**Hand-over after the visit: classroom robot car chassis**

The customer packs robot sets for schools on behalf of a large maker of controller boards. That maker reopens the price every year, so our customer wants nothing in the car that only one source can supply. They need a small two-wheel-drive robot car chassis, sold without electronics. Pupils of about ten add a board, cells and sensors, and then program it. It is a cheap product. Volume is 20,000 a year.

What they asked for:

- Carries 200 g of boards, cells and sensors on top. Boards vary, so they must go on with M3 screws and no drilling.
- Fits the tray of the set: 190 x 125 x 70 mm, wheels on. At most 250 g as we deliver it.
- Runs on table tops and hard floors indoors, over 1 mm joints between tables and up a ramp of one in ten.
- Between 0.2 and 0.4 m/s, so that pupils can catch it before the table edge.
- Turns round inside a maze lane 300 mm wide.
- Supply is four AA cells, 6 V. Their driver gives 1 A per motor and takes keyed two-pole plugs of 2 mm pitch.
- Takes a 9 g micro servo on top (case 23 x 12 mm). They also plan a four-wheel-drive set on the same body; its extra motors come in that same case, with screws 28.5 mm apart.
- A 10 N sideways push on any end leaves no lasting bend.
- Pupils must see at a glance which end is the front.
- A teacher changes worn parts with a cross-head screwdriver and small pliers.

On our side: we are a sheet-metal shop with a few small moulding presses, which take nothing longer than 100 mm. The assembly bench has hand tools and a soldering iron, and no fixtures for fine gear work.

## Design

**What the lane and the table ask for**

I take the car at about 200 g and the load at 200 g, so it weighs 4 N. A ramp of one in ten takes 0.4 N. A front support that drags, plus rolling loss, may double that, so I want 0.8 N at the floor, or 0.4 N per driven wheel.

The 300 mm lane settles the steering. A steered front axle needs a turning circle and a linkage. Two wheels driven separately spin the car about the middle of its axle with no extra parts. The farthest point is then the front corner, 109.5 mm ahead of the axle and 45 mm out, which sweeps a circle of 237 mm.

The nose needs a third support. A swivelling wheel swings round at each reversal and kicks the nose sideways. A ball has no direction, so I use a 15 mm steel ball 79.5 mm ahead of the axle.

**One folded sheet**

The body could be a moulded tub, but at 170 mm it is too long for our presses. Two flat plates would need spacers, screws and brackets for the motors. A folded box gives the deck, motor walls and caster flange in one piece, and that is our trade.

The mass limit picks the metal. The body has about 22,000 mm² of sheet. In 1.5 mm aluminium that is 22,000 x 1.5 x 0.00268 = 88 g. In 1 mm steel it is 173 g, and the car would pass 280 g. I choose 5052-H32.

The sideways push picks the thickness. Each side wall has a window for the future front motor, which leaves 15.6 mm of the 28 mm flat wall. The cheek tip is 52 mm ahead of the window's rear edge. Ignoring the help from the deck bend, 10 N gives 6 x 10 x 52 / (15.6 x 1.5²) = 89 MPa. The alloy yields at about 190 MPa. At 1 mm the same sum gives 200 MPa, so 1.5 mm it is. At the rear the shaft hole leaves 19 mm of wall, 60.5 mm from the tail tip, which gives 85 MPa.

The box is 90 mm wide and 117 mm long. The side walls run 22 mm ahead of it as round cheeks and 31 mm behind it as tails, with ears that rise 6 mm above the deck. Two curved slots in the front wall make a smile, which marks the front at no cost beyond two punches.

At 20,000 a year a progressive die pays. It pierces and blanks the sheet, which is then folded on the brake, tumbled for children's hands and anodised. That asks for relief slots 1.5 mm wide at the bend ends, and for flange holes 8 mm from the face so that they clear the brake's die. Two 3 mm deck holes lie so close to a bend that they are drilled after folding.

**The drives**

Making our own gearboxes would need gear moulds and fine assembly, and we have no fixtures for that. The common TT gearmotor comes from many suppliers, which also helps in the price talks. The choice left is the ratio. With 61 mm wheels and 12,500 rpm at the motor, 1:48 gives 260 rpm and 0.83 m/s, which is too fast. The 1:120 unit gives about 100 rpm and 0.32 m/s.

Each wheel needs 0.4 N x 0.0305 m = 0.012 N m. The unit gives 0.04 N m without a break and 0.17 N m stalled. Stalling would take 0.17 / 0.0305 = 5.6 N at the tyre, more than the whole laden car weighs, so on the floor the tyres slip first. If the car rests on one wheel, the outer shaft bearing takes about 6 N on 5.4 x 2 mm, or 0.6 MPa.

Each gearmotor lies inside its side wall with the motor forward. The ring round its shaft and a 4 mm bump enter holes in the wall. Two M3 x 25 screws clamp it: 1.5 mm of wall, 18.8 mm of gearbox and a 2.4 mm nut leave 2.3 mm of thread showing. At 0.15 N m each screw pulls about 250 N (0.15 / (0.2 x 0.003)).

**Wheels and caster**

The wheels are moulded ABS, pushed on the shaft's flats and held by one 2 x 8 tapping screw. A tread moulded on as a second shot would need a dearer tool and could not be replaced. A separate silicone ring stretches over the rim by hand.

The ball snaps into a cage of acetal, which slides well on steel. Four fingers reach below its equator, and their lips are 0.3 mm smaller in radius than the ball. I estimate 25 to 45 N to push it in or out, still to be tested. Loose nuts above the front flange would be awkward, so the flange has two drawn-up, tapped collars with 2.8 mm of thread. A driver from below is then enough.

**Room for other people's parts**

The deck has 3.2 mm slots for M3 screws. Over the gearboxes 4.7 mm is free beneath it, enough for a nut and a short screw end. A 23.4 x 12.4 mm window takes the servo. Each side wall has the same window ahead of the motors, with screw holes 28.5 mm apart.

Each motor has a red and a black lead, tied to its strap so that a pull spares the solder tabs. The leads loop under the deck and end in a keyed plug, which lies on the front flange until it is used. It passes through the 12 mm deck hole. The right motor is turned over, so its red lead goes to the other terminal. Plus on pole 1 then drives both wheels the same way.

**Putting it together**

1. Solder and tie the leads. Snap the ball into its cage and screw the cage under the front flange.
2. Bring each gearmotor up through the open underside, 4 mm forward of its place so that its end eye clears the rear flange. Slide it back and outward into its holes.
3. Drive the screws from outside, the upper one first, while the nuts are held by their flats from below. Lay the plugs on the front flange.
4. Stretch the tyres on the wheels, push the wheels on and fit the hub screws.

The wheels cover the motor screws, so a motor change starts with taking off a wheel.

**Check against the request**

- Load of 200 g: met with the load's centre ahead of the axle; even a 10 mm strip across the 90 mm deck would see only 6 x 2 x 90 / (4 x 10 x 1.5²) = 12 MPa. Heavy cells at the rear edge would make the nose light.
- Tray: met, at 170 x 113 x 61 mm in 190 x 125 x 70 mm. Stretching the tyres adds up to 1 mm to the height.
- Mass: met, 205 g of the 250 g allowed.
- Speed: met at 6 V, about 0.32 m/s running free and 0.30 m/s up the ramp, between the 0.2 and 0.4 m/s asked for.
- Ramp: met on torque. Grip and the drag of the ball are to be tested.
- 1 mm joints: the cage clears the floor by about 2 mm, so it does not catch. Whether the ball climbs the edge with a full load is to be tested.
- Lane: met, 237 mm.
- Supply: 6 V and the plug are met. A stalled motor takes 1 A at 6 V, exactly the driver's limit, and fresh cells give a little more, so the current is not shown to fit. The gearbox has no slip clutch, so I ask for a slow 0.5 A fuse in each channel. It ends a lasting stall but not a short peak, so the customer must also tell us what peak their driver bears.
- M3 boards: missed. A board goes on without drilling only where its holes match the slots, so each board is to be tried. For the others the deck needs, before release, slots laid out to the holes of the customer's boards, clear of the servo window and the lead hole; the body's own die can pierce them. The model doesn't have these slots, as I first need the hole drawings of those boards from the customer.
- Servo and later front motors: met in size. With four equal wheels the caster comes off, as its ball stands 2 mm below them.
- Sideways push: met, 89 MPa at the front and 85 MPa at the rear on a cautious sum, against 190 MPa.
- Front end: met by the smile and the cheeks.
- Service: met with small pliers and one cross-head driver. Hub screws with a smaller recess would call for a second driver, so ours have the size 1 recess of the M3 screws, which 2 mm tapping screws are also sold with. We supply each spare motor with its leads soldered, marked left or right, as the red lead sits on the other terminal of the right one and a wrong spare would drive backward.
- Price: not costed; the sum is due before release.
- More than one source: met for the gearmotors, ball, screws and plugs, which are common types. Not yet met for the frame, cage, wheels and tyres, which need our drawings and tools; before release we have to agree with the customer that a second maker may use them.

I accept some weak spots. The caster lifts the nose by 1.4 degrees, so the deck is not level. The small gap under the cage rules out carpet. With no encoders, the car runs only as straight as its two motors agree.

design.py (build123d, millimetres) builds the pieces and their assembly, and ends with product, the parts list, where each made piece names the folder of its shop programs. Its other words: bodies: what moves as one, the first standing still; joins: how the copies of a body hold; joints: a tree, each at 0 in the pose drawn; flexible: thin and springy; couples: gears, screws, belts and cables; rolls: how it runs on the floor; cables: drawn only; order: each copy with the way it comes from, and how far; show: about six seconds of the product at work; slack: loose by nature, but captive; along: threaded on before the wire is fixed; carries: the load of its use; yearly: how many are made in a year; spec: the ratings, loads, sizes and flows of such a product; drives: what moves each axis; tools: tool points with their payload. Part 1 of 2:

FILE: design.py
"""Two-wheel-drive robot car chassis: a folded aluminium frame, two bought right-angle gearmotors, two wheels and a ball caster."""
from math import acos, asin, atan2, cos, degrees, hypot, pi, radians, sin, tan

from build123d import *


# ---------------------------------------------------------------- frame
# Origin: top of the deck, in the plane of the face, on the centre line; y runs backward.
SHEET = 1.5
BEND_R = 1.5  # the least that 5052 takes
BEND_OUT = BEND_R + SHEET
BODY_W = 90
BOX_L = 117
FACE_H = 30.5
WALL_H = 31  # side and rear walls
FACE_W = 85
REAR_W = 50
LIP = 15  # return flanges under both end walls
LIP_CORNER = 3
RELIEF = 1.5
DECK_HALF = BODY_W / 2 - BEND_OUT
DECK_END = BOX_L - BEND_OUT
SIDE_START = BEND_OUT + RELIEF
M3_CLEAR = 3.4

CHEEK_R = 12
CHEEK = (-10, CHEEK_R - WALL_H)
EAR = (124, -1, 7)  # y, z, radius
TAIL = (138, -18, 10)
EAR_ROOT_R = 5
AXLE_Y = 87.5
AXLE_Z = -17.5
SIDE_HOLE = 3
CHEEK_RING = (7.5, 8)  # radius and number of the holes in each cheek
CHEEK_HOLE = 4
TAIL_SLOT = (133, -18, 18, 3)  # y, z, length, width
TAIL_GRID = (132, 8, 11)  # y, pitch, spacing of the two rows of three holes beside that slot
EAR_HOLE = (124, -2)
SERVO_WINDOW = (23.4, 12.4)  # takes a 9 g micro servo
SERVO_SCREWS = (28.5, 2.2)  # their spacing and hole
FRONT_DRIVE_Y = 18.5  # servo-case motors for four-wheel drive go here, ahead of the rear motors
NOTCH = (45, 68)  # along one side bend
NOTCH_ANGLE = 30  # where in the bend it starts
NOTCH_Z = -5.5

FACE_GRID = (48, 16)
FACE_GRID_Z = -15.8
FACE_HOLE = 4.3
NOSE_HOLES = (16, -7, 3.5)  # spacing, z, diameter
SMILE = (15.7, 12.6, -16, 0.9, 2.3)  # middle, chord, z of the ends, sag, width
BEND_SLOTS = [(-23.5, 17), (0, 14), (23.5, 17)]  # middle, length
BEND_SLOT_REACH = 3.5  # into the deck and down the face
SLOT_CORNER = 0.8
LIP_HOLE_Y = 8  # clear of the brake's die
CASTER_SCREWS = 40
LIP_THREAD = (3, 1.3)  # M3, and the height of its collar: drawn up and tapped in the flat, so the caster needs no nuts
FRONT_LIP_HOLES = [(64, M3_CLEAR)]  # spacing, diameter
REAR_LIP_HOLES = [(16, M3_CLEAR)]

WINDOW_Y = 30.7
WINDOW_NOTCH = (31, 3)
DECK_SLOT = 3.2
DECK_HOLES = {  # diameter: centres
    12: [(0, 57.5)],
    10: [(-35.3, 16), (35.3, 16)],
    6: [(-18, 25.5), (5.5, 25.5), (-18, 99.5), (5.5, 99.5)],
    5.5: [(13, 109)],
    3: [(-18.7, 19.5), (18.7, 19.5), (-32.5, 81.5), (-25, 58), (20, 64.5), (26.5, 46), (-33.5, 109.5)],
    2.7: [(-18, 33.5), (-18, 91.5), (5.5, 91.5), (-12.3, 16), (12.3, 16), (-5, 7.7), (0, 7.7), (5, 7.7)],
}
EDGE_HOLES = (3, [(-40, 66), (-39, 36.5)])  # so near a bend that they are drilled after folding
DECK_SLOTS = [  # x, y of the middle, length, width, angle
    (-30.5, 32, 14, DECK_SLOT, 90), (30.5, 32, 14, DECK_SLOT, 90),
    (-34.5, 97, 13, DECK_SLOT, 90), (34.5, 97, 13, DECK_SLOT, 90),
    (0, 91, 24.5, DECK_SLOT, 90), (18, 91, 24.5, DECK_SLOT, 90),
    (-17.5, 83, 9, DECK_SLOT, 90), (-18.8, 58, 11.5, DECK_SLOT, 90),
    (25, 57, 23.5, 3, 0), (-23.5, 7.5, 18, 2.5, 0), (23.5, 7.5, 18, 2.5, 0),
]

# ---------------------------------------------------------------- gearmotor, size TT
# Bought whole and tested: shells, gears, shaft, motor and strap. Its inside is the supplier's, drawn as such units are built
# Origin: where the axle meets the seam of the shells; z along the axle toward the wheel, the motor at -x.
DRAFT = 1
LEAD_IN = 0.3
BLEND = 0.4
BOX_FRONT = -26
BOX_BACK = 11.5
BOX_W = 22.5
BOX_CORNERS = (1.5, 4)  # at the motor, at the eye
CASE_H = 8.6
COVER_H = 10.2
WALL = 1.2
NECK_END = -37
NECK_R = 11.2
EYE = (14.3, 5.4, 1.5, 3)  # x, width, thickness in each shell, hole
MOUNT_X = -20.5
MOUNT_PITCH = 17.5
MOUNT_HOLE = 3.1
MOUNT_BOSS = 5.2
SHELL_SCREW = (-23.2, 5.3)
SHELL_SCREW_SEAT = 5  # from the seam
SHELL_BOSS = 3.8
SHELL_COUNTERBORE = 3.6
SHELL_CLEAR = 2
SHELL_THREAD = 1.7
CORNER_CORE = (-23.9, 9.1, 1.7)  # x, y, diameter of the hole that cores each corner
PEG = (8.7, 8.5)
PEG_D = 1.8
PEG_H = 2.5
BUMP = (4, 1.8)  # diameter, height: locates the gearbox in the frame
RING = (8.5, 0.8)  # round the output shaft
LUG_X = -31.5  # the face that the strap pulls on
LUG = (1.7, 4.2, 1.4, 1)  # length, width, height, overhang of the hook
STRAP_T = 0.7
STRAP_W = 8
STRAP_BACK = 1.6
STRAP_SHOULDER = (5, 9)  # its corners lie on the end cap this far, and have run out into the legs here
STRAP_END = -28.5
STRAP_RING = 14.5
STRAP_PRELOAD = 0.3  # it is this much too short both at the motor and at the hooks, and pulls with about 3.5 N

MOTOR_D = 20.1  # size 130
MOTOR_FLATS = 15.1
MOTOR_CAN = 20
MOTOR_CAP = 5
MOTOR_CAP_R = 1.2
MOTOR_CRIMP = (0.8, 3, 1.5)  # depth, width, length of the can's tabs, which are bent into grooves in the end cap
MOTOR_DIMPLE = (2.4, 0.6, 2.6)  # diameter, depth, from the front: the magnets' stops
MOTOR_BOSS = (6.1, 1.6)
MOTOR_TAIL = (10, 2.3)
MOTOR_SHAFT_L = 9
TAB = (BOX_FRONT - MOTOR_CAN - MOTOR_CAP / 2, 5.3, -10.5)  # tip of a solder tab

PRESSURE = radians(20)
SHIFT = 0.35  # of the pinions' profiles
PINION_ADDENDUM = 0.85  # modules
WHEEL_ADDENDUM = 1.15  # long, so that the teeth still overlap when play and tolerance part the gears
BACKLASH = 0.04  # off each gear's teeth
MOTOR_STAGE = (8, 28, 0.5)  # teeth of pinion and wheel, module
CROWN_STAGE = (10, 34, 0.5)
SECOND_STAGE = (10, 34, 0.5)
OUTPUT_STAGE = (9, 27, 0.6)
PIN_X = -11
PIN_D = 2
PIN_L = 18
PIN_SEAT = PIN_D  # the pin stands without play in two blind seats
PIN_FLOAT = 0.5
ROD_L = 18  # it bottoms in the output gear and the stub, and so sets their distance
ROD_Z = -7.9
SEAT_FLOOR = 2
PRESS = 0.04
PLAY = 0.2
GEAR_PLAY = 0.06  # of the gears on pin and rod
JOURNAL_PLAY = 0.1  # of the output shaft in the shells
END_PLAY = 0.2  # at each end of the axle, of the second gear, and of the two gears on the pin together
CROWN_PLAY = END_PLAY / 2
PINION_L = 4.5
CROWN_Z = (-4, -2.72, -1.72, 3.05)  # back, tooth roots, tooth tips, end of its pinion
CROWN_HUB = (6.4, 1.4)  # diameter, height: it ties the roots of the pinion's teeth together
CROWN_TEETH = [(6.9, 1.1, 0.38), (8.2, 1.45, 0.28)]  # radius, thickness at root and tip
SECOND_Z = (-0.7, 2, 5.5)  # wheel from, to; pinion to
THIRD_Z = (CROWN_Z[3] + CROWN_PLAY, 5.15, COVER_H - WALL - END_PLAY)
OUTPUT_Z = (SECOND_Z[2] + END_PLAY, 8.6, COVER_H - WALL - END_PLAY)
COLLAR_Z = (-5.7, -4.7)
COLLAR_D = 7
STUB_NECK = 4.2
SHAFT_D = 5.4  # double-flat shaft of the TT gearmotor
SHAFT_FLATS = 3.7
SHAFT_OUT = 9
SHAFT_END = COVER_H + SHAFT_OUT
HUB_SCREW = (2, 8)
HUB_RECESS = (2, 0.93, 0.92, 0.6)  # width at the top and at the floor, depth, thickness of the wings: size 1, for the driver of the M3 screws
HUB_PILOT = 1.6

# ---------------------------------------------------------------- wheel
# Origin: middle of the tread, level with the end of the shaft; z outward.
TYRE_R = 30.5
TYRE_W = 8
TREAD_W = 5
SHOULDER = 0.6
RIBS = 168
RIB_DEPTH = 0.25
RIB_GROOVE_R = 0.35
TYRE_STRETCH = 0.55  # on the radius: 2% under the rim; it is drawn as moulded, not stretched
RIM_IN = 24
RIM_OUT = 26
RIM_W = 7.6
RIDGE = (0.8, 1.6)  # height, width: keeps the tyre on
WEB = 1.8
SPOKES = 5
SPOKE_W = 6
SPOKE_RIB = (1.2, 3)  # thickness, height
WINDOW_RADII = (8, 22)
HUB_D = 8.5
HUB_L = 6.6
HUB_FLOOR = 1.5
HUB_PLAY = 0.05  # a push fit: the flats drive and the screw holds
HUB_COUNTERBORE = 5

# ---------------------------------------------------------------- caster
# Origin: middle of the face that bears on the frame.
BALL_D = 15
BALL_Z = -12
BALL_PLAY = 0.35
FLANGE_T = 3
FLANGE_END_R = 5
FLANGE_HALF = 12
FLANGE_TIP_R = 6
FLANGE_RIM = 1.2
FLANGE_POCKET = 1.4
FLANGE_RIB = (1.5, 0.8)  # off the centre line, thickness
FINGER_T = 4.2
FINGER_OUT = 11.8
FINGER_END = -17.1
FINGER_LIP = 7.2  # radius of the hollow lips: the ball spreads them 0.3, and goes in and out by thumb
FINGER_LIP_Z = -15.3
FINGER_FLARE = 0.2  # from there to the finger's end
FINGER_CORNER = 1.5
FINGER_CORE = (7.7, 5, 1.8, 3.8)  # from the middle, length, width, depth
HEAD_SEAT = (6.2, 1)  # counterbore for an ISO 7045 M3 head, and the floor under it

# ---------------------------------------------------------------- leads
LEAD_D = 1.2
PLUG = (5.8, 6.9, 4.5)  # JST PH housing, two poles
PLUG_PITCH = 2
PLUG_AT = (4.5, 9)  # lies on the front flange
TIE = (2.5, 1)  # width, thickness: it holds both leads to the strap, so that a pull spares the tabs
TIE_HEAD = (5, 4.7, 3.6)
TIE_X = NECK_END - TIE[0] / 2 - PLAY  # the neck takes the pull
LEAD_LOOP = [(21, 60, -18, 15), (12, 72, -20.5, 90)]  # x, y, z, heading: slack enough to reach a board on the deck
LEAD_RETURN = (64, -22)  # y, z

BASE = (Align.CENTER, Align.CENTER, Align.MIN)
TOP = (Align.CENTER, Align.CENTER, Align.MAX)
SLOPE = tan(radians(DRAFT))


# ================================================================ shared features
def polar(radius, angle, about=(0, 0)):
    return about[0] + radius * cos(angle), about[1] + radius * sin(angle)


def wrapped(circles):
    """The outline drawn taut round circles (x, y, radius) that are listed anticlockwise."""
    ways = [atan2(b[1] - a[1], b[0] - a[0]) - acos((a[2] - b[2]) / hypot(b[0] - a[0], b[1] - a[1])) for a, b in zip(circles, circles[1:] + circles[:1])]
    with BuildSketch() as outline:
        with BuildLine():
            for k, (x, y, r) in enumerate(circles):
                following = circles[(k + 1) % len(circles)]
                CenterArc((x, y), r, degrees(ways[k - 1]), degrees(ways[k] - ways[k - 1]) % 360)
                Line(polar(r, ways[k], (x, y)), polar(following[2], ways[k], following))
        make_face()
    return outline.sketch


def turned(profile):
    """A body of revolution about z from its corners: (radius, z), or (radius, z, fillet)."""
    with BuildPart() as body:
        with BuildSketch(Plane.XZ) as section:
            Polygon(*[corner[:2] for corner in profile], align=None)
            for r, z, blend in (corner for corner in profile if len(corner) == 3):
                fillet(section.vertices().sort_by_distance((r, z, 0))[0], blend)
        revolve(axis=Axis.Z)
    return body.part


def post(d, root, tip):
    """A boss or core pin along z that is d across at its tip and has draft toward its root."""
    return turned([(0, root), (d / 2 + abs(tip - root) * SLOPE, root), (d / 2, tip), (0, tip)])


def bore(d, mouth, end, lead_in=LEAD_IN, slope=0):
    """A hole along z, d across at its mouth, with a lead-in there."""
    inward = lead_in if end > mouth else -lead_in
    return turned([(0, mouth), (d / 2 + lead_in, mouth), (d / 2, mouth + inward), (d / 2 - abs(end - mouth) * slope, end), (0, end)])


def flatted(d, flats):
    """A circle with two flats, which face along y."""
    with BuildSketch() as section:
        Circle(d / 2)
        Rectangle(d + 1, flats, mode=Mode.INTERSECT)
    return section.sketch


# ================================================================ frame
def deck_openings():
    with BuildSketch() as openings:
        for d, centres in DECK_HOLES.items():
            with Locations(*centres):
                Circle(d / 2)
        for x, y, length, width, angle in DECK_SLOTS:
            with Locations((x, y)):
                SlotOverall(length, width, rotation=angle)
        with Locations((0, WINDOW_Y)):
            RectangleRounded(*SERVO_WINDOW, 0.5, rotation=90)
            SlotOverall(*WINDOW_NOTCH, rotation=90)
    return openings.sketch


def deck_outline():
    with BuildSketch() as deck:
        with Locations((0, BOX_L / 2)):
            Rectangle(2 * DECK_HALF, DECK_END - BEND_OUT)
        for side in (-1, 1):
            with Locations((side * (DECK_HALF + RELIEF / 2), BEND_OUT + RELIEF / 2)):
                SlotOverall(3 * RELIEF, RELIEF, mode=Mode.SUBTRACT)
            with Locations((side * (REAR_W + RELIEF) / 2, DECK_END + RELIEF / 2)):
                SlotOverall(3 * RELIEF, RELIEF, rotation=90, mode=Mode.SUBTRACT)
    return deck.sketch


def face_openings():
    """In x and z."""
    middle, chord, z, sag, width = SMILE
    with BuildSketch() as openings:
        with Locations((0, FACE_GRID_Z)), GridLocations(*FACE_GRID, 2, 2):
            Circle(FACE_HOLE / 2)
        with Locations((0, NOSE_HOLES[1])), GridLocations(NOSE_HOLES[0], 0, 2, 1):
            Circle(NOSE_HOLES[2] / 2)
        for x in (-middle, middle):
            SlotArc(Edge.make_three_point_arc((x - chord / 2, z), (x, z - sag), (x + chord / 2, z)), width)
    return openings.sketch


def side_outline():
    """In y and z: the flat of a side wall with its cheek, ear and tail."""
    root = DECK_END + RELIEF + EAR_ROOT_R
    with BuildSketch() as wall:
        Polygon((CHEEK[0], -WALL_H), (root, -WALL_H), (root, -BEND_OUT), (SIDE_START, -BEND_OUT), (SIDE_START, CHEEK[1] + CHEEK_R), (CHEEK[0], CHEEK[1] + CHEEK_R), align=None)
        fillet(wall.vertices().sort_by_distance((SIDE_START, CHEEK[1] + CHEEK_R, 0))[0], SLOT_CORNER)
        with Locations(CHEEK):
            Circle(CHEEK_R)
        add(wrapped([(root, EAR_ROOT_R - WALL_H, EAR_ROOT_R), TAIL, EAR, (root, -BEND_OUT, EAR_ROOT_R)]))
        with Locations((DECK_END + RELIEF / 2, -BEND_OUT)):
            SlotOverall(2 * RELIEF, RELIEF, rotation=90, mode=Mode.SUBTRACT)
    return wall.sketch


def side_openings():
    """In y and z."""
    with BuildSketch() as openings:
        with Locations((AXLE_Y, AXLE_Z)):
            Circle((RING[0] + 0.5) / 2)
            with Locations((PIN_X, 0)):
                Circle((BUMP[0] + 0.5) / 2)
            with Locations((MOUNT_X, 0)), GridLocations(0, MOUNT_PITCH, 1, 2):
                Circle(M3_CLEAR / 2)
        with Locations(CHEEK):
            Circle(CHEEK_HOLE / 2)
            with PolarLocations(*CHEEK_RING):
                Circle(SIDE_HOLE / 2)
        with Locations((FRONT_DRIVE_Y, AXLE_Z)):
            RectangleRounded(*SERVO_WINDOW, 0.5)
            with GridLocations(SERVO_SCREWS[0], 0, 2, 1):
                Circle(SERVO_SCREWS[1] / 2)
        with Locations(TAIL_SLOT[:2]):
            SlotOverall(*TAIL_SLOT[2:])
        with Locations((TAIL_GRID[0], TAIL_SLOT[1])), GridLocations(*TAIL_GRID[1:], 3, 2):
            Circle(SIDE_HOLE / 2)
        with Locations(EAR_HOLE):
            Circle(SIDE_HOLE / 2)
    return openings.sketch


def end_wall(width, height, holes):
    """An end wall at y = 0 with its two bends and its return flange, which has these pairs of holes."""
    with BuildPart() as wall:
        with BuildSketch(Plane.YZ):
            with Locations((BOX_L / 2, -height / 2)):
                RectangleRounded(BOX_L, height, BEND_OUT)
                RectangleRounded(BOX_L - 2 * SHEET, height - 2 * SHEET, BEND_R, mode=Mode.SUBTRACT)
            Polygon((0, -height), (LIP, -height), (LIP, -height / 2), (BEND_OUT, -height / 2), (BEND_OUT, 0), (0, 0), align=None, mode=Mode.INTERSECT)
        extrude(amount=width / 2, both=True)
        fillet(wall.edges().filter_by(Axis.Z).group_by(Axis.Y)[-1], LIP_CORNER)
        for spacing, d in holes:
            with Locations((0, LIP_HOLE_Y, -height)), GridLocations(spacing, 0, 2, 1):
                Cylinder(d / 2, SHEET, align=BASE, mode=Mode.SUBTRACT)
    return wall.part


def bend_slot(length):
    """A cable slot that runs through the top bend of the face."""
    with BuildPart() as slot:
        with BuildSketch(Plane.XZ):
            RectangleRounded(length, 2 * BEND_SLOT_REACH, SLOT_CORNER)
        extrude(amount=BEND_SLOT_REACH, both=True)
        with BuildSketch():
            RectangleRounded(length, 2 * BEND_SLOT_REACH, SLOT_CORNER)
        extrude(amount=BEND_SLOT_REACH, both=True, mode=Mode.INTERSECT)
    return slot.part


def make_frame():
    with BuildPart() as frame:
        extrude(deck_outline(), amount=SHEET, dir=(0, 0, -1))
        add(end_wall(FACE_W, FACE_H, FRONT_LIP_HOLES))
        with Locations((0, LIP_HOLE_Y, -FACE_H)), GridLocations(CASTER_SCREWS, 0, 2, 1):  # tapped collars
            Cylinder((LIP_THREAD[0] + SHEET) / 2, SHEET + LIP_THREAD[1], align=BASE)
            Cylinder(LIP_THREAD[0] / 2, SHEET + LIP_THREAD[1], align=BASE, mode=Mode.SUBTRACT)
        with Locations(Location((0, BOX_L, 0), (0, 0, 180))):
            add(end_wall(REAR_W, WALL_H, REAR_LIP_HOLES))
        with BuildSketch(Plane.XZ.offset(-SIDE_START)):  # side bends
            for side, across in ((-1, Align.MAX), (1, Align.MIN)):
                with Locations((side * DECK_HALF, -BEND_OUT)):
                    Rectangle(BEND_OUT, BEND_OUT, align=(across, Align.MIN))
            with Locations((0, -WALL_H / 2)):
                RectangleRounded(BODY_W, WALL_H, BEND_OUT, mode=Mode.INTERSECT)
                RectangleRounded(BODY_W - 2 * SHEET, WALL_H - 2 * SHEET, BEND_R, mode=Mode.SUBTRACT)
        extrude(amount=DECK_END - SIDE_START, dir=(0, 1, 0))
        for x in (-BODY_W / 2, BODY_W / 2 - SHEET):
            extrude(Plane.YZ.offset(x) * (side_outline() - side_openings()), amount=SHEET, dir=(1, 0, 0))
        extrude(deck_openings(), amount=SHEET, dir=(0, 0, -1), mode=Mode.SUBTRACT)
        with Locations(*EDGE_HOLES[1]):
            Cylinder(EDGE_HOLES[0] / 2, SHEET, align=TOP, mode=Mode.SUBTRACT)
        extrude(Plane.XZ * face_openings(), amount=SHEET, dir=(0, 1, 0), mode=Mode.SUBTRACT)
        for x, length in BEND_SLOTS:
            with Locations((x, 0, 0)):
                add(bend_slot(length), mode=Mode.SUBTRACT)
        with BuildSketch(Plane.XZ.offset(-NOTCH[0])):  # notch in the side bend
            centre = (-DECK_HALF, -BEND_OUT)
            Polygon(centre, polar(2 * BEND_OUT, radians(90 + NOTCH_ANGLE), centre), (-BODY_W / 2 - 1, NOTCH_Z), (-DECK_HALF, NOTCH_Z), align=None)
        extrude(amount=NOTCH[1] - NOTCH[0], dir=(0, 1, 0), mode=Mode.SUBTRACT)
    return frame.part


# ================================================================ gearmotor, bought
def both_sides(x, y):
    return Locations((x, y), (x, -y))


def gearbox_block(inset, height, edge=0):
    """The drafted body of a shell above the seam, or the room in it."""
    with BuildPart() as block:
        with BuildSketch() as plan:
            with Locations(((BOX_FRONT + BOX_BACK) / 2, 0)):
                Rectangle(BOX_BACK - BOX_FRONT - 2 * inset, BOX_W - 2 * inset)
            fillet(plan.vertices().group_by(Axis.X)[-1], BOX_CORNERS[1] - inset)
            fillet(plan.vertices().group_by(Axis.X)[0], BOX_CORNERS[0] - inset / 2)
        extrude(amount=height - inset, taper=DRAFT)
        if edge:
            fillet(block.faces().sort_by(Axis.Z)[-1].edges(), edge)
    return block.part


def neck_block(d, flats, start, end):
    """Half of the motor's neck, or of the cradle in it, between two drafted ends."""
    with BuildPart() as block:
        with BuildSketch():
            with Locations(((start + end) / 2, 0)):
                Rectangle(end - start, 2 * d)
        extrude(amount=d, taper=DRAFT)
        extrude(Plane.YZ.offset(start) * flatted(d, flats), amount=end - start, mode=Mode.INTERSECT)
    return block.part


def lug_window():
    """The opening under the hook, through which the mould forms it."""
    with BuildPart() as window:
        with Locations((LUG_X, 0, MOTOR_FLATS / 2 - 1)):
            Box(LUG[3] + 0.3, LUG[1], CASE_H - MOTOR_FLATS / 2 + 1 + STRAP_T + 0.05, align=(Align.MIN, Align.CENTER, Align.MIN))
    return window.part


def gearbox_shell(height, peg_boss):
    """What the two shells share, with the seam at z = 0 and the outside up."""
    floor = height - WALL
    with BuildPart() as shell:
        add(gearbox_block(0, height, WALL / 2))
        add(neck_block(2 * NECK_R, 2 * CASE_H, NECK_END, BOX_FRONT + WALL))
        with BuildSketch() as eye:
            with Locations((EYE[0] + EYE[1] / 2, 0)):
                Rectangle(EYE[1] + 1, EYE[1], align=(Align.MAX, Align.CENTER))
            fillet(eye.vertices().group_by(Axis.X)[-1], 1.2)
            with Locations((EYE[0], 0)):
                Circle(EYE[3] / 2, mode=Mode.SUBTRACT)
        extrude(amount=EYE[2])
        add(gearbox_block(WALL, height, BLEND), mode=Mode.SUBTRACT)
        add(neck_block(MOTOR_D + PLAY, MOTOR_FLATS + PLAY, NECK_END - 1, BOX_FRONT + MOTOR_FLATS / 2 * SLOPE), mode=Mode.SUBTRACT)
        with Locations((BOX_FRONT, 0, 0)):
            Cylinder((MOTOR_BOSS[0] + PLAY / 2) / 2, 4 * WALL, rotation=(0, 90, 0), mode=Mode.SUBTRACT)
        with BuildPart(mode=Mode.PRIVATE) as bosses:
            with both_sides(MOUNT_X, MOUNT_PITCH / 2):
                add(post(MOUNT_BOSS, floor + 0.2, 0))
            with both_sides(*SHELL_SCREW):
                add(post(SHELL_BOSS, floor + 0.2, 0))
            with both_sides(*PEG):
                add(post(peg_boss, floor + 0.2, 0))
            with BuildSketch(Plane.XY.offset(floor + 0.2)):  # ties the bosses into the corner
                for side in (-1, 1):
                    corners = [(BOX_FRONT, SHELL_SCREW[1]), SHELL_SCREW, (MOUNT_X, MOUNT_PITCH / 2), (MOUNT_X, BOX_W / 2), (BOX_FRONT, BOX_W / 2)]
                    Polygon(*[(x, side * y) for x, y in corners][::side], align=None)
            extrude(amount=floor + 0.2, dir=(0, 0, -1))
            add(gearbox_block(WALL / 2, height), mode=Mode.INTERSECT)
        add(bosses.part)
        with both_sides(MOUNT_X, MOUNT_PITCH / 2):
            add(turned([(0, 0), (MOUNT_HOLE / 2 + height * SLOPE / 2, 0), (MOUNT_HOLE / 2, height), (0, height)]), mode=Mode.SUBTRACT)
        with BuildSketch(Plane.XZ):  # hook for the strap
            under = CASE_H + STRAP_T + 0.05
            Polygon((LUG_X - LUG[0], CASE_H), (LUG_X, CASE_H), (LUG_X, under), (LUG_X + LUG[3], under), (LUG_X + LUG[3], CASE_H + LUG[2]), (LUG_X - LUG[0] / 3, CASE_H + LUG[2]), align=None)
        extrude(amount=LUG[1] / 2, both=True)
        add(lug_window(), mode=Mode.SUBTRACT)
    return shell.part


def make_gearbox_case():
    """The inner shell. It is turned over in the gearbox, so its z is the gearbox's -z."""
    floor = CASE_H - WALL
    with BuildPart() as case:
        add(gearbox_shell(CASE_H, PEG_D + 2.2))
        add(post(SHAFT_D + 2 * WALL + PLAY, floor, END_PLAY - COLLAR_Z[0]))
        add(bore(SHAFT_D + JOURNAL_PLAY, END_PLAY - COLLAR_Z[0], CASE_H), mode=Mode.SUBTRACT)
        with Locations((PIN_X, 0)):
            add(post(PIN_D + 2 * WALL, floor, CROWN_PLAY - CROWN_Z[0]))
            add(bore(PIN_SEAT, CROWN_PLAY - CROWN_Z[0], floor), mode=Mode.SUBTRACT)
        with both_sides(*SHELL_SCREW):
            add(bore(SHELL_THREAD, 0, CASE_H, 0.15), mode=Mode.SUBTRACT)
        with both_sides(*CORNER_CORE[:2]):
            add(post(CORNER_CORE[2], 0, CASE_H), mode=Mode.SUBTRACT)
        with both_sides(*PEG):
            add(bore(PEG_D + PLAY, 0, floor - 1, 0.15, 0.6 * SLOPE), mode=Mode.SUBTRACT)
    return case.part


def make_gearbox_cover():
    """The shell on the wheel's side."""
    floor = COVER_H - WALL
    with BuildPart() as cover:
        add(gearbox_shell(COVER_H, PEG_D + 1))
        add(post(RING[0], COVER_H, COVER_H + RING[1]))
        add(bore(SHAFT_D + JOURNAL_PLAY, floor, COVER_H + RING[1]), mode=Mode.SUBTRACT)
        with Locations((PIN_X, 0)):
            add(turned([(0, COVER_H), (BUMP[0] / 2, COVER_H), (BUMP[0] / 2, COVER_H + BUMP[1] - LEAD_IN), (BUMP[0] / 2 - LEAD_IN, COVER_H + BUMP[1]), (0, COVER_H + BUMP[1])]))
            add(bore(PIN_SEAT, floor, WALL - CASE_H + PIN_L + PIN_FLOAT), mode=Mode.SUBTRACT)
        with BuildPart(mode=Mode.PRIVATE) as seats:
            with both_sides(*SHELL_SCREW):
                add(post(SHELL_COUNTERBORE + 1.9, floor + 0.2, SHELL_SCREW_SEAT - WALL))
            add(gearbox_block(WALL / 2, COVER_H), mode=Mode.INTERSECT)
        add(seats.part)
        with both_sides(*SHELL_SCREW):
            add(bore(SHELL_CLEAR, 0, COVER_H, 0.15, 0.6 * SLOPE), mode=Mode.SUBTRACT)
            add(post(SHELL_COUNTERBORE, COVER_H, SHELL_SCREW_SEAT), mode=Mode.SUBTRACT)
        with both_sides(*CORNER_CORE[:2]):
            add(post(CORNER_CORE[2], 0, floor - 1), mode=Mode.SUBTRACT)
        with both_sides(*PEG):
            add(turned([(0, 0), (0, -PEG_H), (PEG_D / 2 - LEAD_IN, -PEG_H), (PEG_D / 2, LEAD_IN - PEG_H), (PEG_D / 2, 0)]))
    return cover.part


def involute_teeth(teeth, module, shift, addendum, dedendum, first):
    """A spur gear's outline with rounded roots; first is the angle of a tooth, in radians."""
    pitch_r = module * teeth / 2
    base_r = pitch_r * cos(PRESSURE)
    tip_r, root_r = pitch_r + module * (addendum + shift), pitch_r - module * (dedendum - shift)
    foot_r = min(base_r - 0.05, root_r + module / 3)  # the flank runs on radially to here
    thickness = module * (pi / 2 + 2 * shift * tan(PRESSURE)) - BACKLASH

    def half_angle(r):
        angle = acos(base_r / r)
        return thickness / (2 * pitch_r) + tan(PRESSURE) - PRESSURE - tan(angle) + angle

    flank = [base_r, (base_r + tip_r) / 2, tip_r]
    step, foot = 2 * pi / teeth, half_angle(base_r)
    with BuildSketch() as gear:
        with BuildLine():
            for k in range(teeth):
                at = first + k * step
                rising = [polar(r, at - half_angle(r)) for r in flank]
                falling = [polar(r, at + half_angle(r)) for r in flank]
                Line(polar(foot_r, at - foot), rising[0])
                ThreePointArc(*rising)
                Line(rising[-1], falling[-1])
                ThreePointArc(*falling[::-1])
                Line(falling[0], polar(foot_r, at + foot))
                ThreePointArc(polar(foot_r, at + foot), polar(root_r, at + step / 2), polar(foot_r, at + step - foot))
        make_face()
    return gear.sketch


def pinion_teeth(stage, toward):
    """A tooth points toward the mate."""
    teeth, _, module = stage
    return involute_teeth(teeth, module, SHIFT, PINION_ADDENDUM, 1.15 if stage == MOTOR_STAGE else 1.35, toward)


def wheel_teeth(stage, toward):
    """A gap faces the mate. The wheel's shift makes up the distance between pin and axle."""
    mate, teeth, module = stage
    shift = -PIN_X / module - (mate + teeth) / 2 - SHIFT
    return involute_teeth(teeth, module, shift, WHEEL_ADDENDUM, 1.25, toward + pi / teeth)


def make_pinion():
    with BuildPart() as pinion:
        extrude(pinion_teeth(MOTOR_STAGE, 0), amount=PINION_L)
        add(bore(PIN_D - PRESS, 0, PINION_L, 0.15), mode=Mode.SUBTRACT)
    return pinion.part


def make_crown_gear():
    back, root, tip, end = CROWN_Z
    with BuildPart(mode=Mode.PRIVATE) as tooth:
        for radius, at_root, at_tip in CROWN_TEETH:
            with BuildSketch(Plane.YZ.offset(radius)):
                Polygon((-at_root / 2, root), (at_root / 2, root), (at_tip / 2, tip), (-at_tip / 2, tip), align=None)
        loft(ruled=True)
    with BuildPart() as crown:
        with Locations((0, 0, back)):
            Cylinder(CROWN_TEETH[1][0] + 0.1, root - back, align=BASE)
        with PolarLocations(0, MOTOR_STAGE[1], start_angle=180 / MOTOR_STAGE[1]):
            add(tooth.part)
        with Locations((0, 0, root)):
            Cylinder(CROWN_HUB[0] / 2, CROWN_HUB[1], align=BASE)
        extrude(Plane.XY.offset(root) * pinion_teeth(CROWN_STAGE, 0), amount=end - root)
        add(bore(PIN_D + GEAR_PLAY, back, end), mode=Mode.SUBTRACT)
    return crown.part


def dish(stage, z, depth):
    """The ring sunk into a wheel's face at z, which leaves a web between hub and rim."""
    outer, slant = stage[1] * stage[2] / 2 - 2, abs(depth) / 4
    return turned([(COLLAR_D / 2 + 0.3, z), (outer, z), (outer - slant, z + depth, BLEND), (COLLAR_D / 2 + 0.3 + slant, z + depth, BLEND)])


def stepped_gear(wheel, pinion, levels, toward):
    """The wheel of one stage and the pinion of the next."""
    with BuildPart() as gear:
        extrude(Plane.XY.offset(levels[0]) * wheel_teeth(wheel, toward), amount=levels[1] - levels[0])
        add(dish(wheel, levels[0], (levels[1] - levels[0]) / 2), mode=Mode.SUBTRACT)
        extrude(Plane.XY.offset(levels[1]) * pinion_teeth(pinion, toward), amount=levels[2] - levels[1])
        add(bore(PIN_D + GEAR_PLAY, levels[0], levels[2]), mode=Mode.SUBTRACT)
    return gear.part


def make_second_gear():
    return stepped_gear(CROWN_STAGE, SECOND_STAGE, SECOND_Z, pi)


def make_third_gear():
    return stepped_gear(SECOND_STAGE, OUTPUT_STAGE, THIRD_Z, 0)


def shaft_end(root, end):
    """The double-flat end of the output shaft, with its lead-in."""
    with BuildPart() as shaft:
        extrude(Plane.XY.offset(root) * flatted(SHAFT_D, SHAFT_FLATS), amount=end - root)
        chamfer(shaft.faces().sort_by(Axis.Z)[-1 if end > root else 0].edges(), LEAD_IN)
    return shaft.part


def make_output_gear():
    low, high, shoulder = OUTPUT_Z
    journal_end = COVER_H + RING[1] + 0.4
    with BuildPart() as gear:
        extrude(Plane.XY.offset(low) * wheel_teeth(OUTPUT_STAGE, pi), amount=high - low)
        add(dish(OUTPUT_STAGE, high, (low - high) / 2), mode=Mode.SUBTRACT)
        add(turned([(0, high), (COLLAR_D / 2, high), (COLLAR_D / 2, shoulder), (SHAFT_D / 2, shoulder), (SHAFT_D / 2, journal_end), (0, journal_end)]))
        add(shaft_end(journal_end, SHAFT_END))
        add(bore(PIN_D - PRESS, low, ROD_Z + ROD_L), mode=Mode.SUBTRACT)
        add(bore(HUB_PILOT, SHAFT_END, ROD_Z + ROD_L + SEAT_FLOOR, 0.15), mode=Mode.SUBTRACT)
    return gear.part


def make_inner_stub():
    top, journal_end, end = SECOND_Z[0] - END_PLAY, -CASE_H - 0.4, -CASE_H - SHAFT_OUT
    with BuildPart() as stub:
        add(turned([(0, journal_end), (SHAFT_D / 2, journal_end), (SHAFT_D / 2, COLLAR_Z[0]), (COLLAR_D / 2, COLLAR_Z[0]), (COLLAR_D / 2, COLLAR_Z[1]), (STUB_NECK / 2 + 0.1, COLLAR_Z[1]), (STUB_NECK / 2, top), (0, top)]))
        add(shaft_end(journal_end, end))
        add(bore(PIN_D - PRESS, top, ROD_Z), mode=Mode.SUBTRACT)
        add(bore(HUB_PILOT, end, ROD_Z - SEAT_FLOOR, 0.15), mode=Mode.SUBTRACT)
    return stub.part


def pin_profile(start, length):
    end = start + length
    return [(0, start), (PIN_D / 2 - 0.2, start), (PIN_D / 2, start + 0.2), (PIN_D / 2, end - 0.2), (PIN_D / 2 - 0.2, end), (0, end)]


def make_axle_rod():
    """It carries the second gear and the inner stub; the wheel's torque stays in the output gear's own shaft."""
    return turned(pin_profile(0, ROD_L))


def make_strap():
    """Origin: the middle of the face that bears on the motor; the legs run along +x."""
    seat = BOX_FRONT - MOTOR_CAN - MOTOR_CAP + STRAP_PRELOAD
    length = STRAP_END - seat
    outside, on_cap = CASE_H + STRAP_T, MOTOR_FLATS / 2
    with BuildPart() as strap:
        with BuildSketch(Plane.XZ) as section:
            half = [(-STRAP_BACK, outside), (length, outside), (length, CASE_H), (STRAP_SHOULDER[1], CASE_H), (STRAP_SHOULDER[0], on_cap), (0, on_cap)]
            Polygon(*[(x, -z) for x, z in half], *half[::-1], align=None)
            fillet(section.vertices().group_by(Axis.X)[1], MOTOR_CAP_R)
            fillet(section.vertices().group_by(Axis.X)[0], MOTOR_CAP_R + STRAP_BACK)
        extrude(amount=STRAP_W / 2, both=True)
        fillet(strap.edges().filter_by(Axis.Z).group_by(Axis.X)[-1], 1.5)
        with BuildSketch(Plane.YZ):
            Circle(STRAP_RING / 2)
            Rectangle(STRAP_RING, 2 * (outside - MOTOR_CAP_R - STRAP_BACK), mode=Mode.INTERSECT)
        extrude(amount=-STRAP_BACK)
        with BuildSketch(Plane.YZ):
            Circle((MOTOR_TAIL[0] + PLAY) / 2)
        extrude(amount=-STRAP_BACK, mode=Mode.SUBTRACT)
        with Locations((LUG_X - STRAP_PRELOAD - seat, 0, 0)):  # windows for the hooks
            Box(LUG[0] + LUG[3] + 0.8, LUG[1] + 2 * PLAY, 3 * CASE_H, align=(Align.MAX, Align.CENTER, Align.CENTER), mode=Mode.SUBTRACT)
    return strap.part


# ================================================================ wheel
def make_wheel():
    edge, web_z = RIM_W / 2, RIM_W / 2 - WEB
    lean = edge * SLOPE
    with BuildPart() as wheel:
        add(turned([(0, edge), (0, -HUB_L), (HUB_D / 2, -HUB_L), (HUB_D / 2 + (HUB_L + web_z) * SLOPE, web_z, 2 * BLEND), (RIM_IN - lean, web_z, 2 * BLEND), (RIM_IN + lean, -edge),
                    (RIM_OUT - LEAD_IN, -edge), (RIM_OUT, LEAD_IN - edge), (RIM_OUT + lean, -RIDGE[1] / 2), (RIM_OUT + RIDGE[0], -RIDGE[1] / 4),
                    (RIM_OUT + RIDGE[0], RIDGE[1] / 4), (RIM_OUT + lean, RIDGE[1] / 2), (RIM_OUT, edge - LEAD_IN), (RIM_OUT - LEAD_IN, edge)]))
        with BuildSketch(Plane.XY.offset(web_z)) as windows:
            Circle(WINDOW_RADII[1])
            Circle(WINDOW_RADII[0], mode=Mode.SUBTRACT)
            with PolarLocations(RIM_IN / 2, SPOKES):
                Rectangle(RIM_IN, SPOKE_W, mode=Mode.SUBTRACT)
            fillet(windows.vertices(), 1.5)
        extrude(amount=WEB, mode=Mode.SUBTRACT)
        with BuildSketch(Plane.XY.offset(web_z)):
            with PolarLocations((HUB_D / 2 + RIM_IN) / 2, SPOKES):
                Rectangle(RIM_IN - HUB_D / 2 + 1, SPOKE_RIB[0])
        extrude(amount=-SPOKE_RIB[1], taper=DRAFT)
        extrude(flatted(SHAFT_D + HUB_PLAY, SHAFT_FLATS + HUB_PLAY), amount=-HUB_L, mode=Mode.SUBTRACT)
        chamfer(wheel.faces().sort_by(Axis.Z)[0].inner_wires()[0].edges(), 0.5)
        add(post(HUB_COUNTERBORE, edge, HUB_FLOOR), mode=Mode.SUBTRACT)
        Cylinder((HUB_SCREW[0] + PLAY) / 2, HUB_FLOOR, align=BASE, mode=Mode.SUBTRACT)
    return wheel.part


def make_tyre():
    seat = RIM_OUT - TYRE_STRETCH
    half = [(seat + RIDGE[0], RIDGE[1] / 4), (seat, RIDGE[1] / 2), (seat, TYRE_W / 2), (TYRE_R - SHOULDER, TYRE_W / 2), (TYRE_R, TREAD_W / 2)]
    with BuildPart() as tyre:
        with BuildSketch(Plane.XZ) as section:
            Polygon(*[(r, -z) for r, z in half], *half[::-1], align=None)
            fillet(section.vertices().group_by(Axis.X)[-2], 0.8)
            fillet(section.vertices().group_by(Axis.X)[0].filter_by(lambda v: abs(v.Y) > TREAD_W / 2), 0.3)
        revolve(axis=Axis.Z)
        with PolarLocations(TYRE_R - RIB_DEPTH + RIB_GROOVE_R, RIBS, start_angle=180 / RIBS):
            Cylinder(RIB_GROOVE_R, TYRE_W, mode=Mode.SUBTRACT)
    return tyre.part


# ================================================================ caster
def caster_flange(inset):
    ends, tips = CASTER_SCREWS / 2, FLANGE_HALF - FLANGE_TIP_R
    return wrapped([(ends, 0, FLANGE_END_R - inset), (0, tips, FLANGE_TIP_R - inset), (-ends, 0, FLANGE_END_R - inset), (0, -tips, FLANGE_TIP_R - inset)])


def finger_pair():
    """Two opposite fingers and the bridge between them, in the xz plane."""
    with BuildPart() as pair:
        with BuildSketch(Plane.XY.offset(-FLANGE_T)):
            Rectangle(2 * FINGER_OUT, FINGER_T)
        extrude(amount=FINGER_END + FLANGE_T, taper=DRAFT / 2)
        fillet(pair.edges().filter_by(Axis.Y).group_by(Axis.Z)[0], FINGER_CORNER)
        with BuildSketch(Plane.XZ):
            with Locations((0, BALL_Z - BALL_PLAY)):
                Circle(BALL_D / 2 + BALL_PLAY)
            with Locations((0, FINGER_LIP_Z)):
                Rectangle(2 * FINGER_OUT, BALL_D, align=(Align.CENTER, Align.MAX), mode=Mode.SUBTRACT)
        extrude(amount=FINGER_T, both=True, mode=Mode.SUBTRACT)
        add(turned([(0, FINGER_END), (FINGER_LIP + FINGER_FLARE, FINGER_END), (FINGER_LIP, FINGER_LIP_Z), (0, FINGER_LIP_Z)]), mode=Mode.SUBTRACT)
    return pair.part


def make_caster_cage():
    with BuildPart() as cage:
        extrude(caster_flange(0), amount=FLANGE_T, dir=(0, 0, -1))
        with BuildSketch():  # the flange is hollow between its rim, ribs and bosses
            add(caster_flange(FLANGE_RIM))
            with GridLocations(2 * FLANGE_RIB[0], 0, 2, 1):
                Rectangle(FLANGE_RIB[1], 2 * FLANGE_HALF, mode=Mode.SUBTRACT)
            with GridLocations(0, 2 * FLANGE_RIB[0], 1, 2):
                Rectangle(CASTER_SCREWS, FLANGE_RIB[1], mode=Mode.SUBTRACT)
            with GridLocations(CASTER_SCREWS, 0, 2, 1):
                Circle(FLANGE_END_R - 0.3, mode=Mode.SUBTRACT)
        extrude(amount=FLANGE_POCKET, dir=(0, 0, -1), mode=Mode.SUBTRACT)
        for angle in (0, 90):
            add(finger_pair(), rotation=(0, 0, angle))
        with BuildSketch(Plane.XY.offset(-FLANGE_POCKET)):  # each finger's root is cored between its ribs
            with PolarLocations(FINGER_CORE[0], 4):
                SlotOverall(*FINGER_CORE[1:3])
        extrude(amount=-FINGER_CORE[3], taper=DRAFT, mode=Mode.SUBTRACT)
        with GridLocations(CASTER_SCREWS, 0, 2, 1):
            add(post(HEAD_SEAT[0], -FLANGE_T, -HEAD_SEAT[1]), mode=Mode.SUBTRACT)
            add(bore(M3_CLEAR, -HEAD_SEAT[1], 0, 0.15), mode=Mode.SUBTRACT)
    return cage.part


# ================================================================ bought parts
def make_ball():
    with BuildPart() as ball:
        Sphere(BALL_D / 2)
    return ball.part


def make_motor_can():
    """Origin: the front face; the shaft points to +z."""
    with BuildPart() as can:
        extrude(flatted(MOTOR_D, MOTOR_FLATS), amount=-MOTOR_CAN)
        fillet(can.faces().sort_by(Axis.Z)[-1].edges(), 0.9)
        Cylinder(MOTOR_BOSS[0] / 2, MOTOR_BOSS[1], align=BASE)
        chamfer(can.faces().sort_by(Axis.Z)[-1].edges(), LEAD_IN)
        Cylinder(PIN_D / 2 + 0.02, 3 * MOTOR_CAN, mode=Mode.SUBTRACT)
        with Locations((0, 0, -MOTOR_CAN)), GridLocations(MOTOR_D, 0, 2, 1):
            Box(2 * MOTOR_CRIMP[0], *MOTOR_CRIMP[1:], align=BASE, mode=Mode.SUBTRACT)
        with Locations((0, 0, -MOTOR_DIMPLE[2])), GridLocations(MOTOR_D, 0, 2, 1):
            Cylinder(MOTOR_DIMPLE[0] / 2, 2 * MOTOR_DIMPLE[1], rotation=(0, 90, 0), mode=Mode.SUBTRACT)
    return can.part


def make_motor_cap():
    with BuildPart() as cap:
        extrude(Plane.XY.offset(-MOTOR_CAN) * flatted(MOTOR_D, MOTOR_FLATS), amount=-MOTOR_CAP)
        fillet(cap.faces().sort_by(Axis.Z)[0].edges(), MOTOR_CAP_R)
        with Locations((0, 0, -MOTOR_CAN)), GridLocations(MOTOR_D, 0, 2, 1):
            Box(2 * MOTOR_CRIMP[0], MOTOR_CRIMP[1], MOTOR_CAP, align=TOP, mode=Mode.SUBTRACT)
        with Locations((0, 0, -MOTOR_CAN - MOTOR_CAP)):
            Cylinder(MOTOR_TAIL[0] / 2, MOTOR_TAIL[1], align=TOP)
        chamfer(cap.faces().sort_by(Axis.Z)[0].edges(), LEAD_IN)
        Cylinder(PIN_D / 2 + 0.02, 4 * MOTOR_CAN, mode=Mode.SUBTRACT)
    return cap.part


def make_motor_tab():
    """Origin: its tip; it stands on the end cap's flat at +z."""
    with BuildPart() as tab:
        Box(2, 0.3, -TAB[2] - MOTOR_FLATS / 2, align=BASE)
        fillet(tab.edges().filter_by(Axis.Y).group_by(Axis.Z)[0], 0.6)
        with Locations((0, 0, 1.1)):
            Cylinder(0.5, 1, rotation=(90, 0, 0), mode=Mode.SUBTRACT)
    return tab.part


def make_motor_shaft():
    behind = MOTOR_CAN + MOTOR_CAP + MOTOR_TAIL[1] + 0.7
    return turned(pin_profile(-behind, behind + MOTOR_SHAFT_L))


def make_gear_pin():
    return turned(pin_profile(0, PIN_L))


def pan_screw(d, length, head_d, head_h, point, recess=None):
    """A cross-recessed pan head screw; point is the length and the diameter of its tip, and recess is listed as in HUB_RECESS."""
    top, floor, depth, wing_t = recess or (head_d / 2, head_d / 6, head_h * 2 / 3, d / 5)
    with BuildPart() as screw:
        Cylinder(head_d / 2, head_h, align=BASE)
        fillet(screw.edges().group_by(Axis.Z)[-1], head_h / 2)
        add(turned([(0, 0), (0, -length), (point[1] / 2, -length), (d / 2, point[0] - length), (d / 2, 0)]))
        with BuildSketch(Plane.XZ):
            Polygon((-top / 2, head_h), (-floor / 2, head_h - depth), (floor / 2, head_h - depth), (top / 2, head_h), align=None)
        wing = extrude(amount=wing_t / 2, both=True, mode=Mode.SUBTRACT)
        add(wing, rotation=(0, 0, 90), mode=Mode.SUBTRACT)
    return screw.part


def m3_screw(length):
    """ISO 7045."""
    return pan_screw(3, length, 5.6, 2.4, (0.36, 2.3))


def make_motor_screw():
    return m3_screw(25)


def make_shell_screw():
    return pan_screw(SHELL_THREAD, 10, 3.2, 1.41, (1.36, 0.3))


def make_hub_screw():
    return pan_screw(*HUB_SCREW, 3.8, 1.66, (1.6, 0.4), HUB_RECESS)


def make_caster_screw():
    return m3_screw(6)


def make_nut():
    with BuildPart() as nut:
        with BuildSketch():
            RegularPolygon(2.75, 6, major_radius=False)
        extrude(amount=2.4)
        add(turned([(1.5, 0), (2.7, 0), (3.3, 0.35), (3.3, 2.05), (2.7, 2.4), (1.5, 2.4)]), mode=Mode.INTERSECT)
    return nut.part


def make_cable_tie():
    """Closed round the strap's leg and two leads, its tail cut off. Origin: the middle of that leg's inner face."""
    def loop(grow):
        edge, lead = STRAP_T / 2 + grow, LEAD_D / 2 + grow
        return wrapped([(STRAP_W / 2, STRAP_T / 2, edge), (LEAD_D / 2, STRAP_T + LEAD_D / 2, lead), (-LEAD_D / 2, STRAP_T + LEAD_D / 2, lead), (-STRAP_W / 2, STRAP_T / 2, edge)])

    with BuildPart() as tie:
        with Locations((0, 0, STRAP_T + LEAD_D + PLAY)):
            Box(*TIE_HEAD, align=BASE)
        fillet(tie.edges().filter_by(Axis.Y), 0.6)
        extrude(Plane.YZ * (loop(TIE[1]) - loop(0)), amount=TIE[0] / 2, both=True)
    return tie.part


def make_plug():
    """Origin: the middle of its underside; the leads enter from +y."""
    with BuildPart() as plug:
        Box(*PLUG[:2], PLUG[2] - 0.8, align=BASE)
        with Locations((0, -0.5, 0)):
            Box(2, PLUG[1] - 1, PLUG[2], align=BASE)  # key
        with BuildSketch(Plane.XZ.offset(PLUG[1] / 2)):
            with Locations((0, PLUG[2] / 2 - 0.4)), GridLocations(PLUG_PITCH, 0, 2, 1):
                Rectangle(0.9, 0.9)
        extrude(amount=-3, mode=Mode.SUBTRACT)
    return plug.part


# ================================================================ places
# The car rests on its tyres and the ball, which lifts the nose a little.
BALL_AT = (0, LIP_HOLE_Y, BALL_Z - FACE_H)
BALL_AHEAD, BALL_BELOW = AXLE_Y - BALL_AT[1], AXLE_Z - BALL_AT[2]
RAKE = degrees(atan2(BALL_BELOW, BALL_AHEAD) - asin((TYRE_R - BALL_D / 2) / hypot(BALL_AHEAD, BALL_BELOW)))
FRAME = Pos(0, AXLE_Y, TYRE_R) * Rot(-RAKE, 0, 0) * Pos(0, -AXLE_Y, -AXLE_Z)
CASTER = FRAME * Pos(0, LIP_HOLE_Y, -FACE_H)
SEAM_X = BODY_W / 2 - SHEET - COVER_H
SIDES = {"left": (1, 1), "right": (2, -1)}  # number of its copies, and the way its wheel lies along x
GEARBOXES = [FRAME * Plane((side * SEAM_X, AXLE_Y, AXLE_Z), x_dir=(0, 1, 0), z_dir=(side, 0, 0)).location for _, side in SIDES.values()]
MOTOR = Plane.YZ.offset(BOX_FRONT).location
OVER = Rot(180, 0, 0)
TIE_Z = MOTOR_FLATS / 2 + TIE[1] + 0.02  # the tie passes between the can and the strap


def point(place, *at):
    return [round(v, 4) for v in (place * Pos(*at)).position]


def way(place, *along):
    return [round(v, 6) for v in (place * Pos(*along)).position - place.position]

if __name__ == "__main__":
    case, cover, strap = make_gearbox_case(), make_gearbox_cover(), make_strap()
    can, cap, tab, motor_shaft = make_motor_can(), make_motor_cap(), make_motor_tab(), make_motor_shaft()
    pinion, crown, second, third = make_pinion(), make_crown_gear(), make_second_gear(), make_third_gear()
    output, stub, pin, rod = make_output_gear(), make_inner_stub(), make_gear_pin(), make_axle_rod()
    wheel, tyre, plug, tie = make_wheel(), make_tyre(), make_plug(), make_cable_tie()
    nut = make_nut()
    motor_screw, shell_screw, hub_screw, caster_screw = make_motor_screw(), make_shell_screw(), make_hub_screw(), make_caster_screw()
    assembly = Compound(children=[
        FRAME * make_frame(),  # Frame-1
        CASTER * make_caster_cage(),  # Caster cage-1
        FRAME * Pos(BALL_AT) * make_ball(),  # Ball-1
        *[CASTER * Pos(k * CASTER_SCREWS / 2, 0, -HEAD_SEAT[1]) * OVER * caster_screw for k in (1, -1)],  # Caster screw
        *[box * OVER * case for box in GEARBOXES],  # Gearbox case
        *[box * cover for box in GEARBOXES],  # Gearbox cover
        *[box * Pos(SHELL_SCREW[0], k * SHELL_SCREW[1], SHELL_SCREW_SEAT) * shell_screw for box in GEARBOXES for k in (1, -1)],  # Shell screw
        *[box * MOTOR * can for box in GEARBOXES],  # Motor can
        *[box * MOTOR * cap for box in GEARBOXES],  # Motor cap
        *[box * Pos(TAB[0], k * TAB[1], TAB[2]) * tab for box in GEARBOXES for k in (1, -1)],  # Motor tab
        *[box * MOTOR * motor_shaft for box in GEARBOXES],  # Motor shaft
        *[box * Pos(BOX_FRONT - MOTOR_CAN - MOTOR_CAP + STRAP_PRELOAD, 0, 0) * strap for box in GEARBOXES],  # Strap
        *[box * MOTOR * Pos(0, 0, MOTOR_SHAFT_L - PINION_L) * pinion for box in GEARBOXES],  # Pinion
        *[box * Pos(PIN_X, 0, WALL - CASE_H) * pin for box in GEARBOXES],  # Gear pin
        *[box * Pos(PIN_X, 0, 0) * crown for box in GEARBOXES],  # Crown gear
        *[box * second for box in GEARBOXES],  # Second gear
        *[box * Pos(PIN_X, 0, 0) * third for box in GEARBOXES],  # Third gear
        *[box * output for box in GEARBOXES],  # Output gear
        *[box * Pos(0, 0, ROD_Z) * rod for box in GEARBOXES],  # Axle rod
        *[box * stub for box in GEARBOXES],  # Inner stub
        *[box * Pos(MOUNT_X, k * MOUNT_PITCH / 2, COVER_H + SHEET) * motor_screw for box in GEARBOXES for k in (1, -1)],  # Motor screw
        *[box * Pos(MOUNT_X, k * MOUNT_PITCH / 2, -CASE_H) * OVER * nut for box in GEARBOXES for k in (1, -1)],  # Nut
        *[box * Pos(0, 0, SHAFT_END) * wheel for box in GEARBOXES],  # Wheel
        *[box * Pos(0, 0, SHAFT_END) * tyre for box in GEARBOXES],  # Tyre
        *[box * Pos(0, 0, SHAFT_END + HUB_FLOOR) * hub_screw for box in GEARBOXES],  # Hub screw
        *[box * OVER * Pos(TIE_X, 0, TIE_Z) * tie for box in GEARBOXES],  # Cable tie
        *[FRAME * Pos(side * PLUG_AT[0], PLUG_AT[1], SHEET - FACE_H) * plug for _, side in SIDES.values()],  # Plug
    ])


# ================================================================ product
GEARMOTOR = "TT gear motor 1:120, 3-6 V, 100 rpm, 1 A stalled, shaft on both sides"
GEARMOTOR_PARTS = {  # material, finish, grams, and how many one unit has
    "Gearbox case": ("ABS", "#f2cf12 plastic", 3.0, 1),
    "Gearbox cover": ("ABS", "#f2cf12 plastic", 3.2, 1),
    "Shell screw": ("steel", "blackened steel", 0.2, 2),
    "Strap": ("TPU", "clear", 0.6, 1),
    "Motor can": ("steel", "zinc steel", 14.6, 1),
    "Motor cap": ("nylon", "dark grey plastic", 1.3, 1),
    "Motor tab": ("brass", "brass", 0.012, 2),
    "Motor shaft": ("steel", "steel", 0.9, 1),
    "Pinion": ("nylon", "white plastic", 0.06, 1),
    "Gear pin": ("steel", "steel", 0.44, 1),
    "Crown gear": ("acetal (POM)", "white plastic", 0.6, 1),
    "Second gear": ("nylon", "white plastic", 0.6, 1),
    "Third gear": ("acetal (POM)", "white plastic", 0.6, 1),
    "Output gear": ("nylon", "white plastic", 0.8, 1),
    "Axle rod": ("steel", "steel", 0.44, 1),
    "Inner stub": ("nylon", "white plastic", 0.3, 1),
}
MOTOR_RPM = 12500  # without load
RATIO = 1
for small, large, _ in (MOTOR_STAGE, CROWN_STAGE, SECOND_STAGE, OUTPUT_STAGE):
    RATIO *= large / small
RATED_TORQUE = 0.04  # N m without a break: a quarter of stall, at 0.36 A and three quarters of the free speed
STALL_TORQUE = 0.17
DOWN = way(FRAME, 0, 0, -1)

bodies = {"frame": ["Frame-1"], "ball": ["Ball-1"]}
joins = [["Ball-1", "Caster cage-1", "snap"]]  # the ball snaps in past the fingers and then turns freely
joints, couples, drives, cables, gearmotors, fitting, wheels = [], [], [], [], [], [], []
for (name, (n, side)), box in zip(SIDES.items(), GEARBOXES):
    upper_first = (2 * n - 1, 2 * n)[::side]
    outward, inward, forward, backward = way(box, 0, 0, 1), way(box, 0, 0, -1), way(box, -1, 0, 0), way(box, 1, 0, 0)
    bodies |= {
        f"{name} wheel": [f"{piece}-{n}" for piece in ("Output gear", "Axle rod", "Inner stub", "Wheel", "Tyre", "Hub screw")],
        f"{name} third gear": [f"Third gear-{n}"],
        f"{name} second gear": [f"Second gear-{n}"],
        f"{name} crown gear": [f"Crown gear-{n}"],
        f"{name} rotor": [f"Motor shaft-{n}", f"Pinion-{n}"],
    }
    joins += [[f"Wheel-{n}", f"Tyre-{n}", "press"]]  # the tyre is stretched over the rim and its ridge
    joins += [[f"Cable tie-{n}", f"Strap-{n}", "tie"]]
    joins += [[f"Plug-{n}", "Frame-1", "rests"]]  # until the buyer plugs it into a driver
    joints += [{"name": f"{name} {body}", "type": "hinge", "on": "frame", "moves": f"{name} {body}", "at": point(box, x, 0, z), "axis": axis} for body, x, z, axis in (
        ("wheel", 0, 0, [1, 0, 0]), ("third gear", PIN_X, THIRD_Z[1], [1, 0, 0]), ("second gear", 0, SECOND_Z[1], [1, 0, 0]),
        ("crown gear", PIN_X, 0, [1, 0, 0]), ("rotor", BOX_FRONT, 0, backward))]
    couples += [{"follows": f"{name} {fast}", "drive": f"{name} {slow}", "ratio": -sense * stage[1] / stage[0], "between": [f"{a}-{n}", f"{b}-{n}"]} for fast, slow, stage, sense, a, b in (
        ("third gear", "wheel", OUTPUT_STAGE, 1, "Third gear", "Output gear"), ("second gear", "third gear", SECOND_STAGE, 1, "Second gear", "Third gear"),
        ("crown gear", "second gear", CROWN_STAGE, 1, "Crown gear", "Second gear"), ("rotor", "crown gear", MOTOR_STAGE, side, "Pinion", "Crown gear"))]
    drives += [{"joint": f"{name} wheel", "by": [f"Motor can-{n}", f"Motor shaft-{n}"], "rated": RATED_TORQUE, "peak": STALL_TORQUE, "speed": round(6 * MOTOR_RPM / RATIO), "brake": False}]

    # One harness for both sides, red on pole 1. Red goes to the upper tab, which is the other terminal on the turned-over right motor, so plus on pole 1 drives both wheels the same way.
    for high, colour in ((1, "red plastic"), (-1, "black plastic")):
        lead_x, lift = side * (SEAM_X - TIE_Z - STRAP_T - LEAD_D / 2), high * LEAD_D / 2
        pole_x, pole_z = side * PLUG_AT[0] - high * PLUG_PITCH / 2, SHEET - FACE_H + PLUG[2] / 2 - 0.4
        cables += [{"d": LEAD_D, "finish": colour, "through": [
            ["frame", point(FRAME, lead_x, AXLE_Y + TAB[0], AXLE_Z + high * TAB[1]), way(FRAME, 0, 1, -high / 2)],
            ["frame", point(FRAME, lead_x, AXLE_Y + TIE_X, AXLE_Z + lift), backward],
            *[["frame", point(FRAME, side * x, y, z + lift), way(FRAME * Rot(0, 0, side * heading), 0, 1, 0)] for x, y, z, heading in LEAD_LOOP],
            ["frame", point(FRAME, pole_x, LEAD_RETURN[0], LEAD_RETURN[1] + lift), forward],
            ["frame", point(FRAME, pole_x, PLUG_AT[1] + PLUG[1] / 2, pole_z), forward]]}]

    gearmotors += [{"group": f"{name} gearmotor", "steps": [
        {"put": [f"{piece}-{n * count - k}" for piece, (*_, count) in GEARMOTOR_PARTS.items() for k in range(count)]},
        {"put": [f"Cable tie-{n}"], "in_place": "tied"}]}]  # after the leads are soldered to the tabs
    fitting += [{"put": [f"@{name} gearmotor"], "path": [way(box, 0, 0, -SHAFT_OUT - 0.5), way(box, -4, 0, 0), way(FRAME, 0, 0, -40)]}]
    for k in upper_first:  # each nut is held by its flats through the open underside, while a straight driver turns the screw from outside
        fitting += [{"put": [f"Motor screw-{k}"], "from": outward, "travel": 30}, {"put": [f"Nut-{k}"], "from": inward, "travel": 6}]
    wheels += [
        {"group": f"{name} road wheel", "steps": [{"put": [f"Wheel-{n}"]}, {"put": [f"Tyre-{n}"], "from": outward, "travel": 12}]},
        {"put": [f"@{name} road wheel"], "from": outward, "travel": 15},
        {"put": [f"Hub screw-{n}"], "from": outward, "travel": 12},
    ]

product = {
    "name": "2WD metal robot car chassis",
    "yearly": 20000,
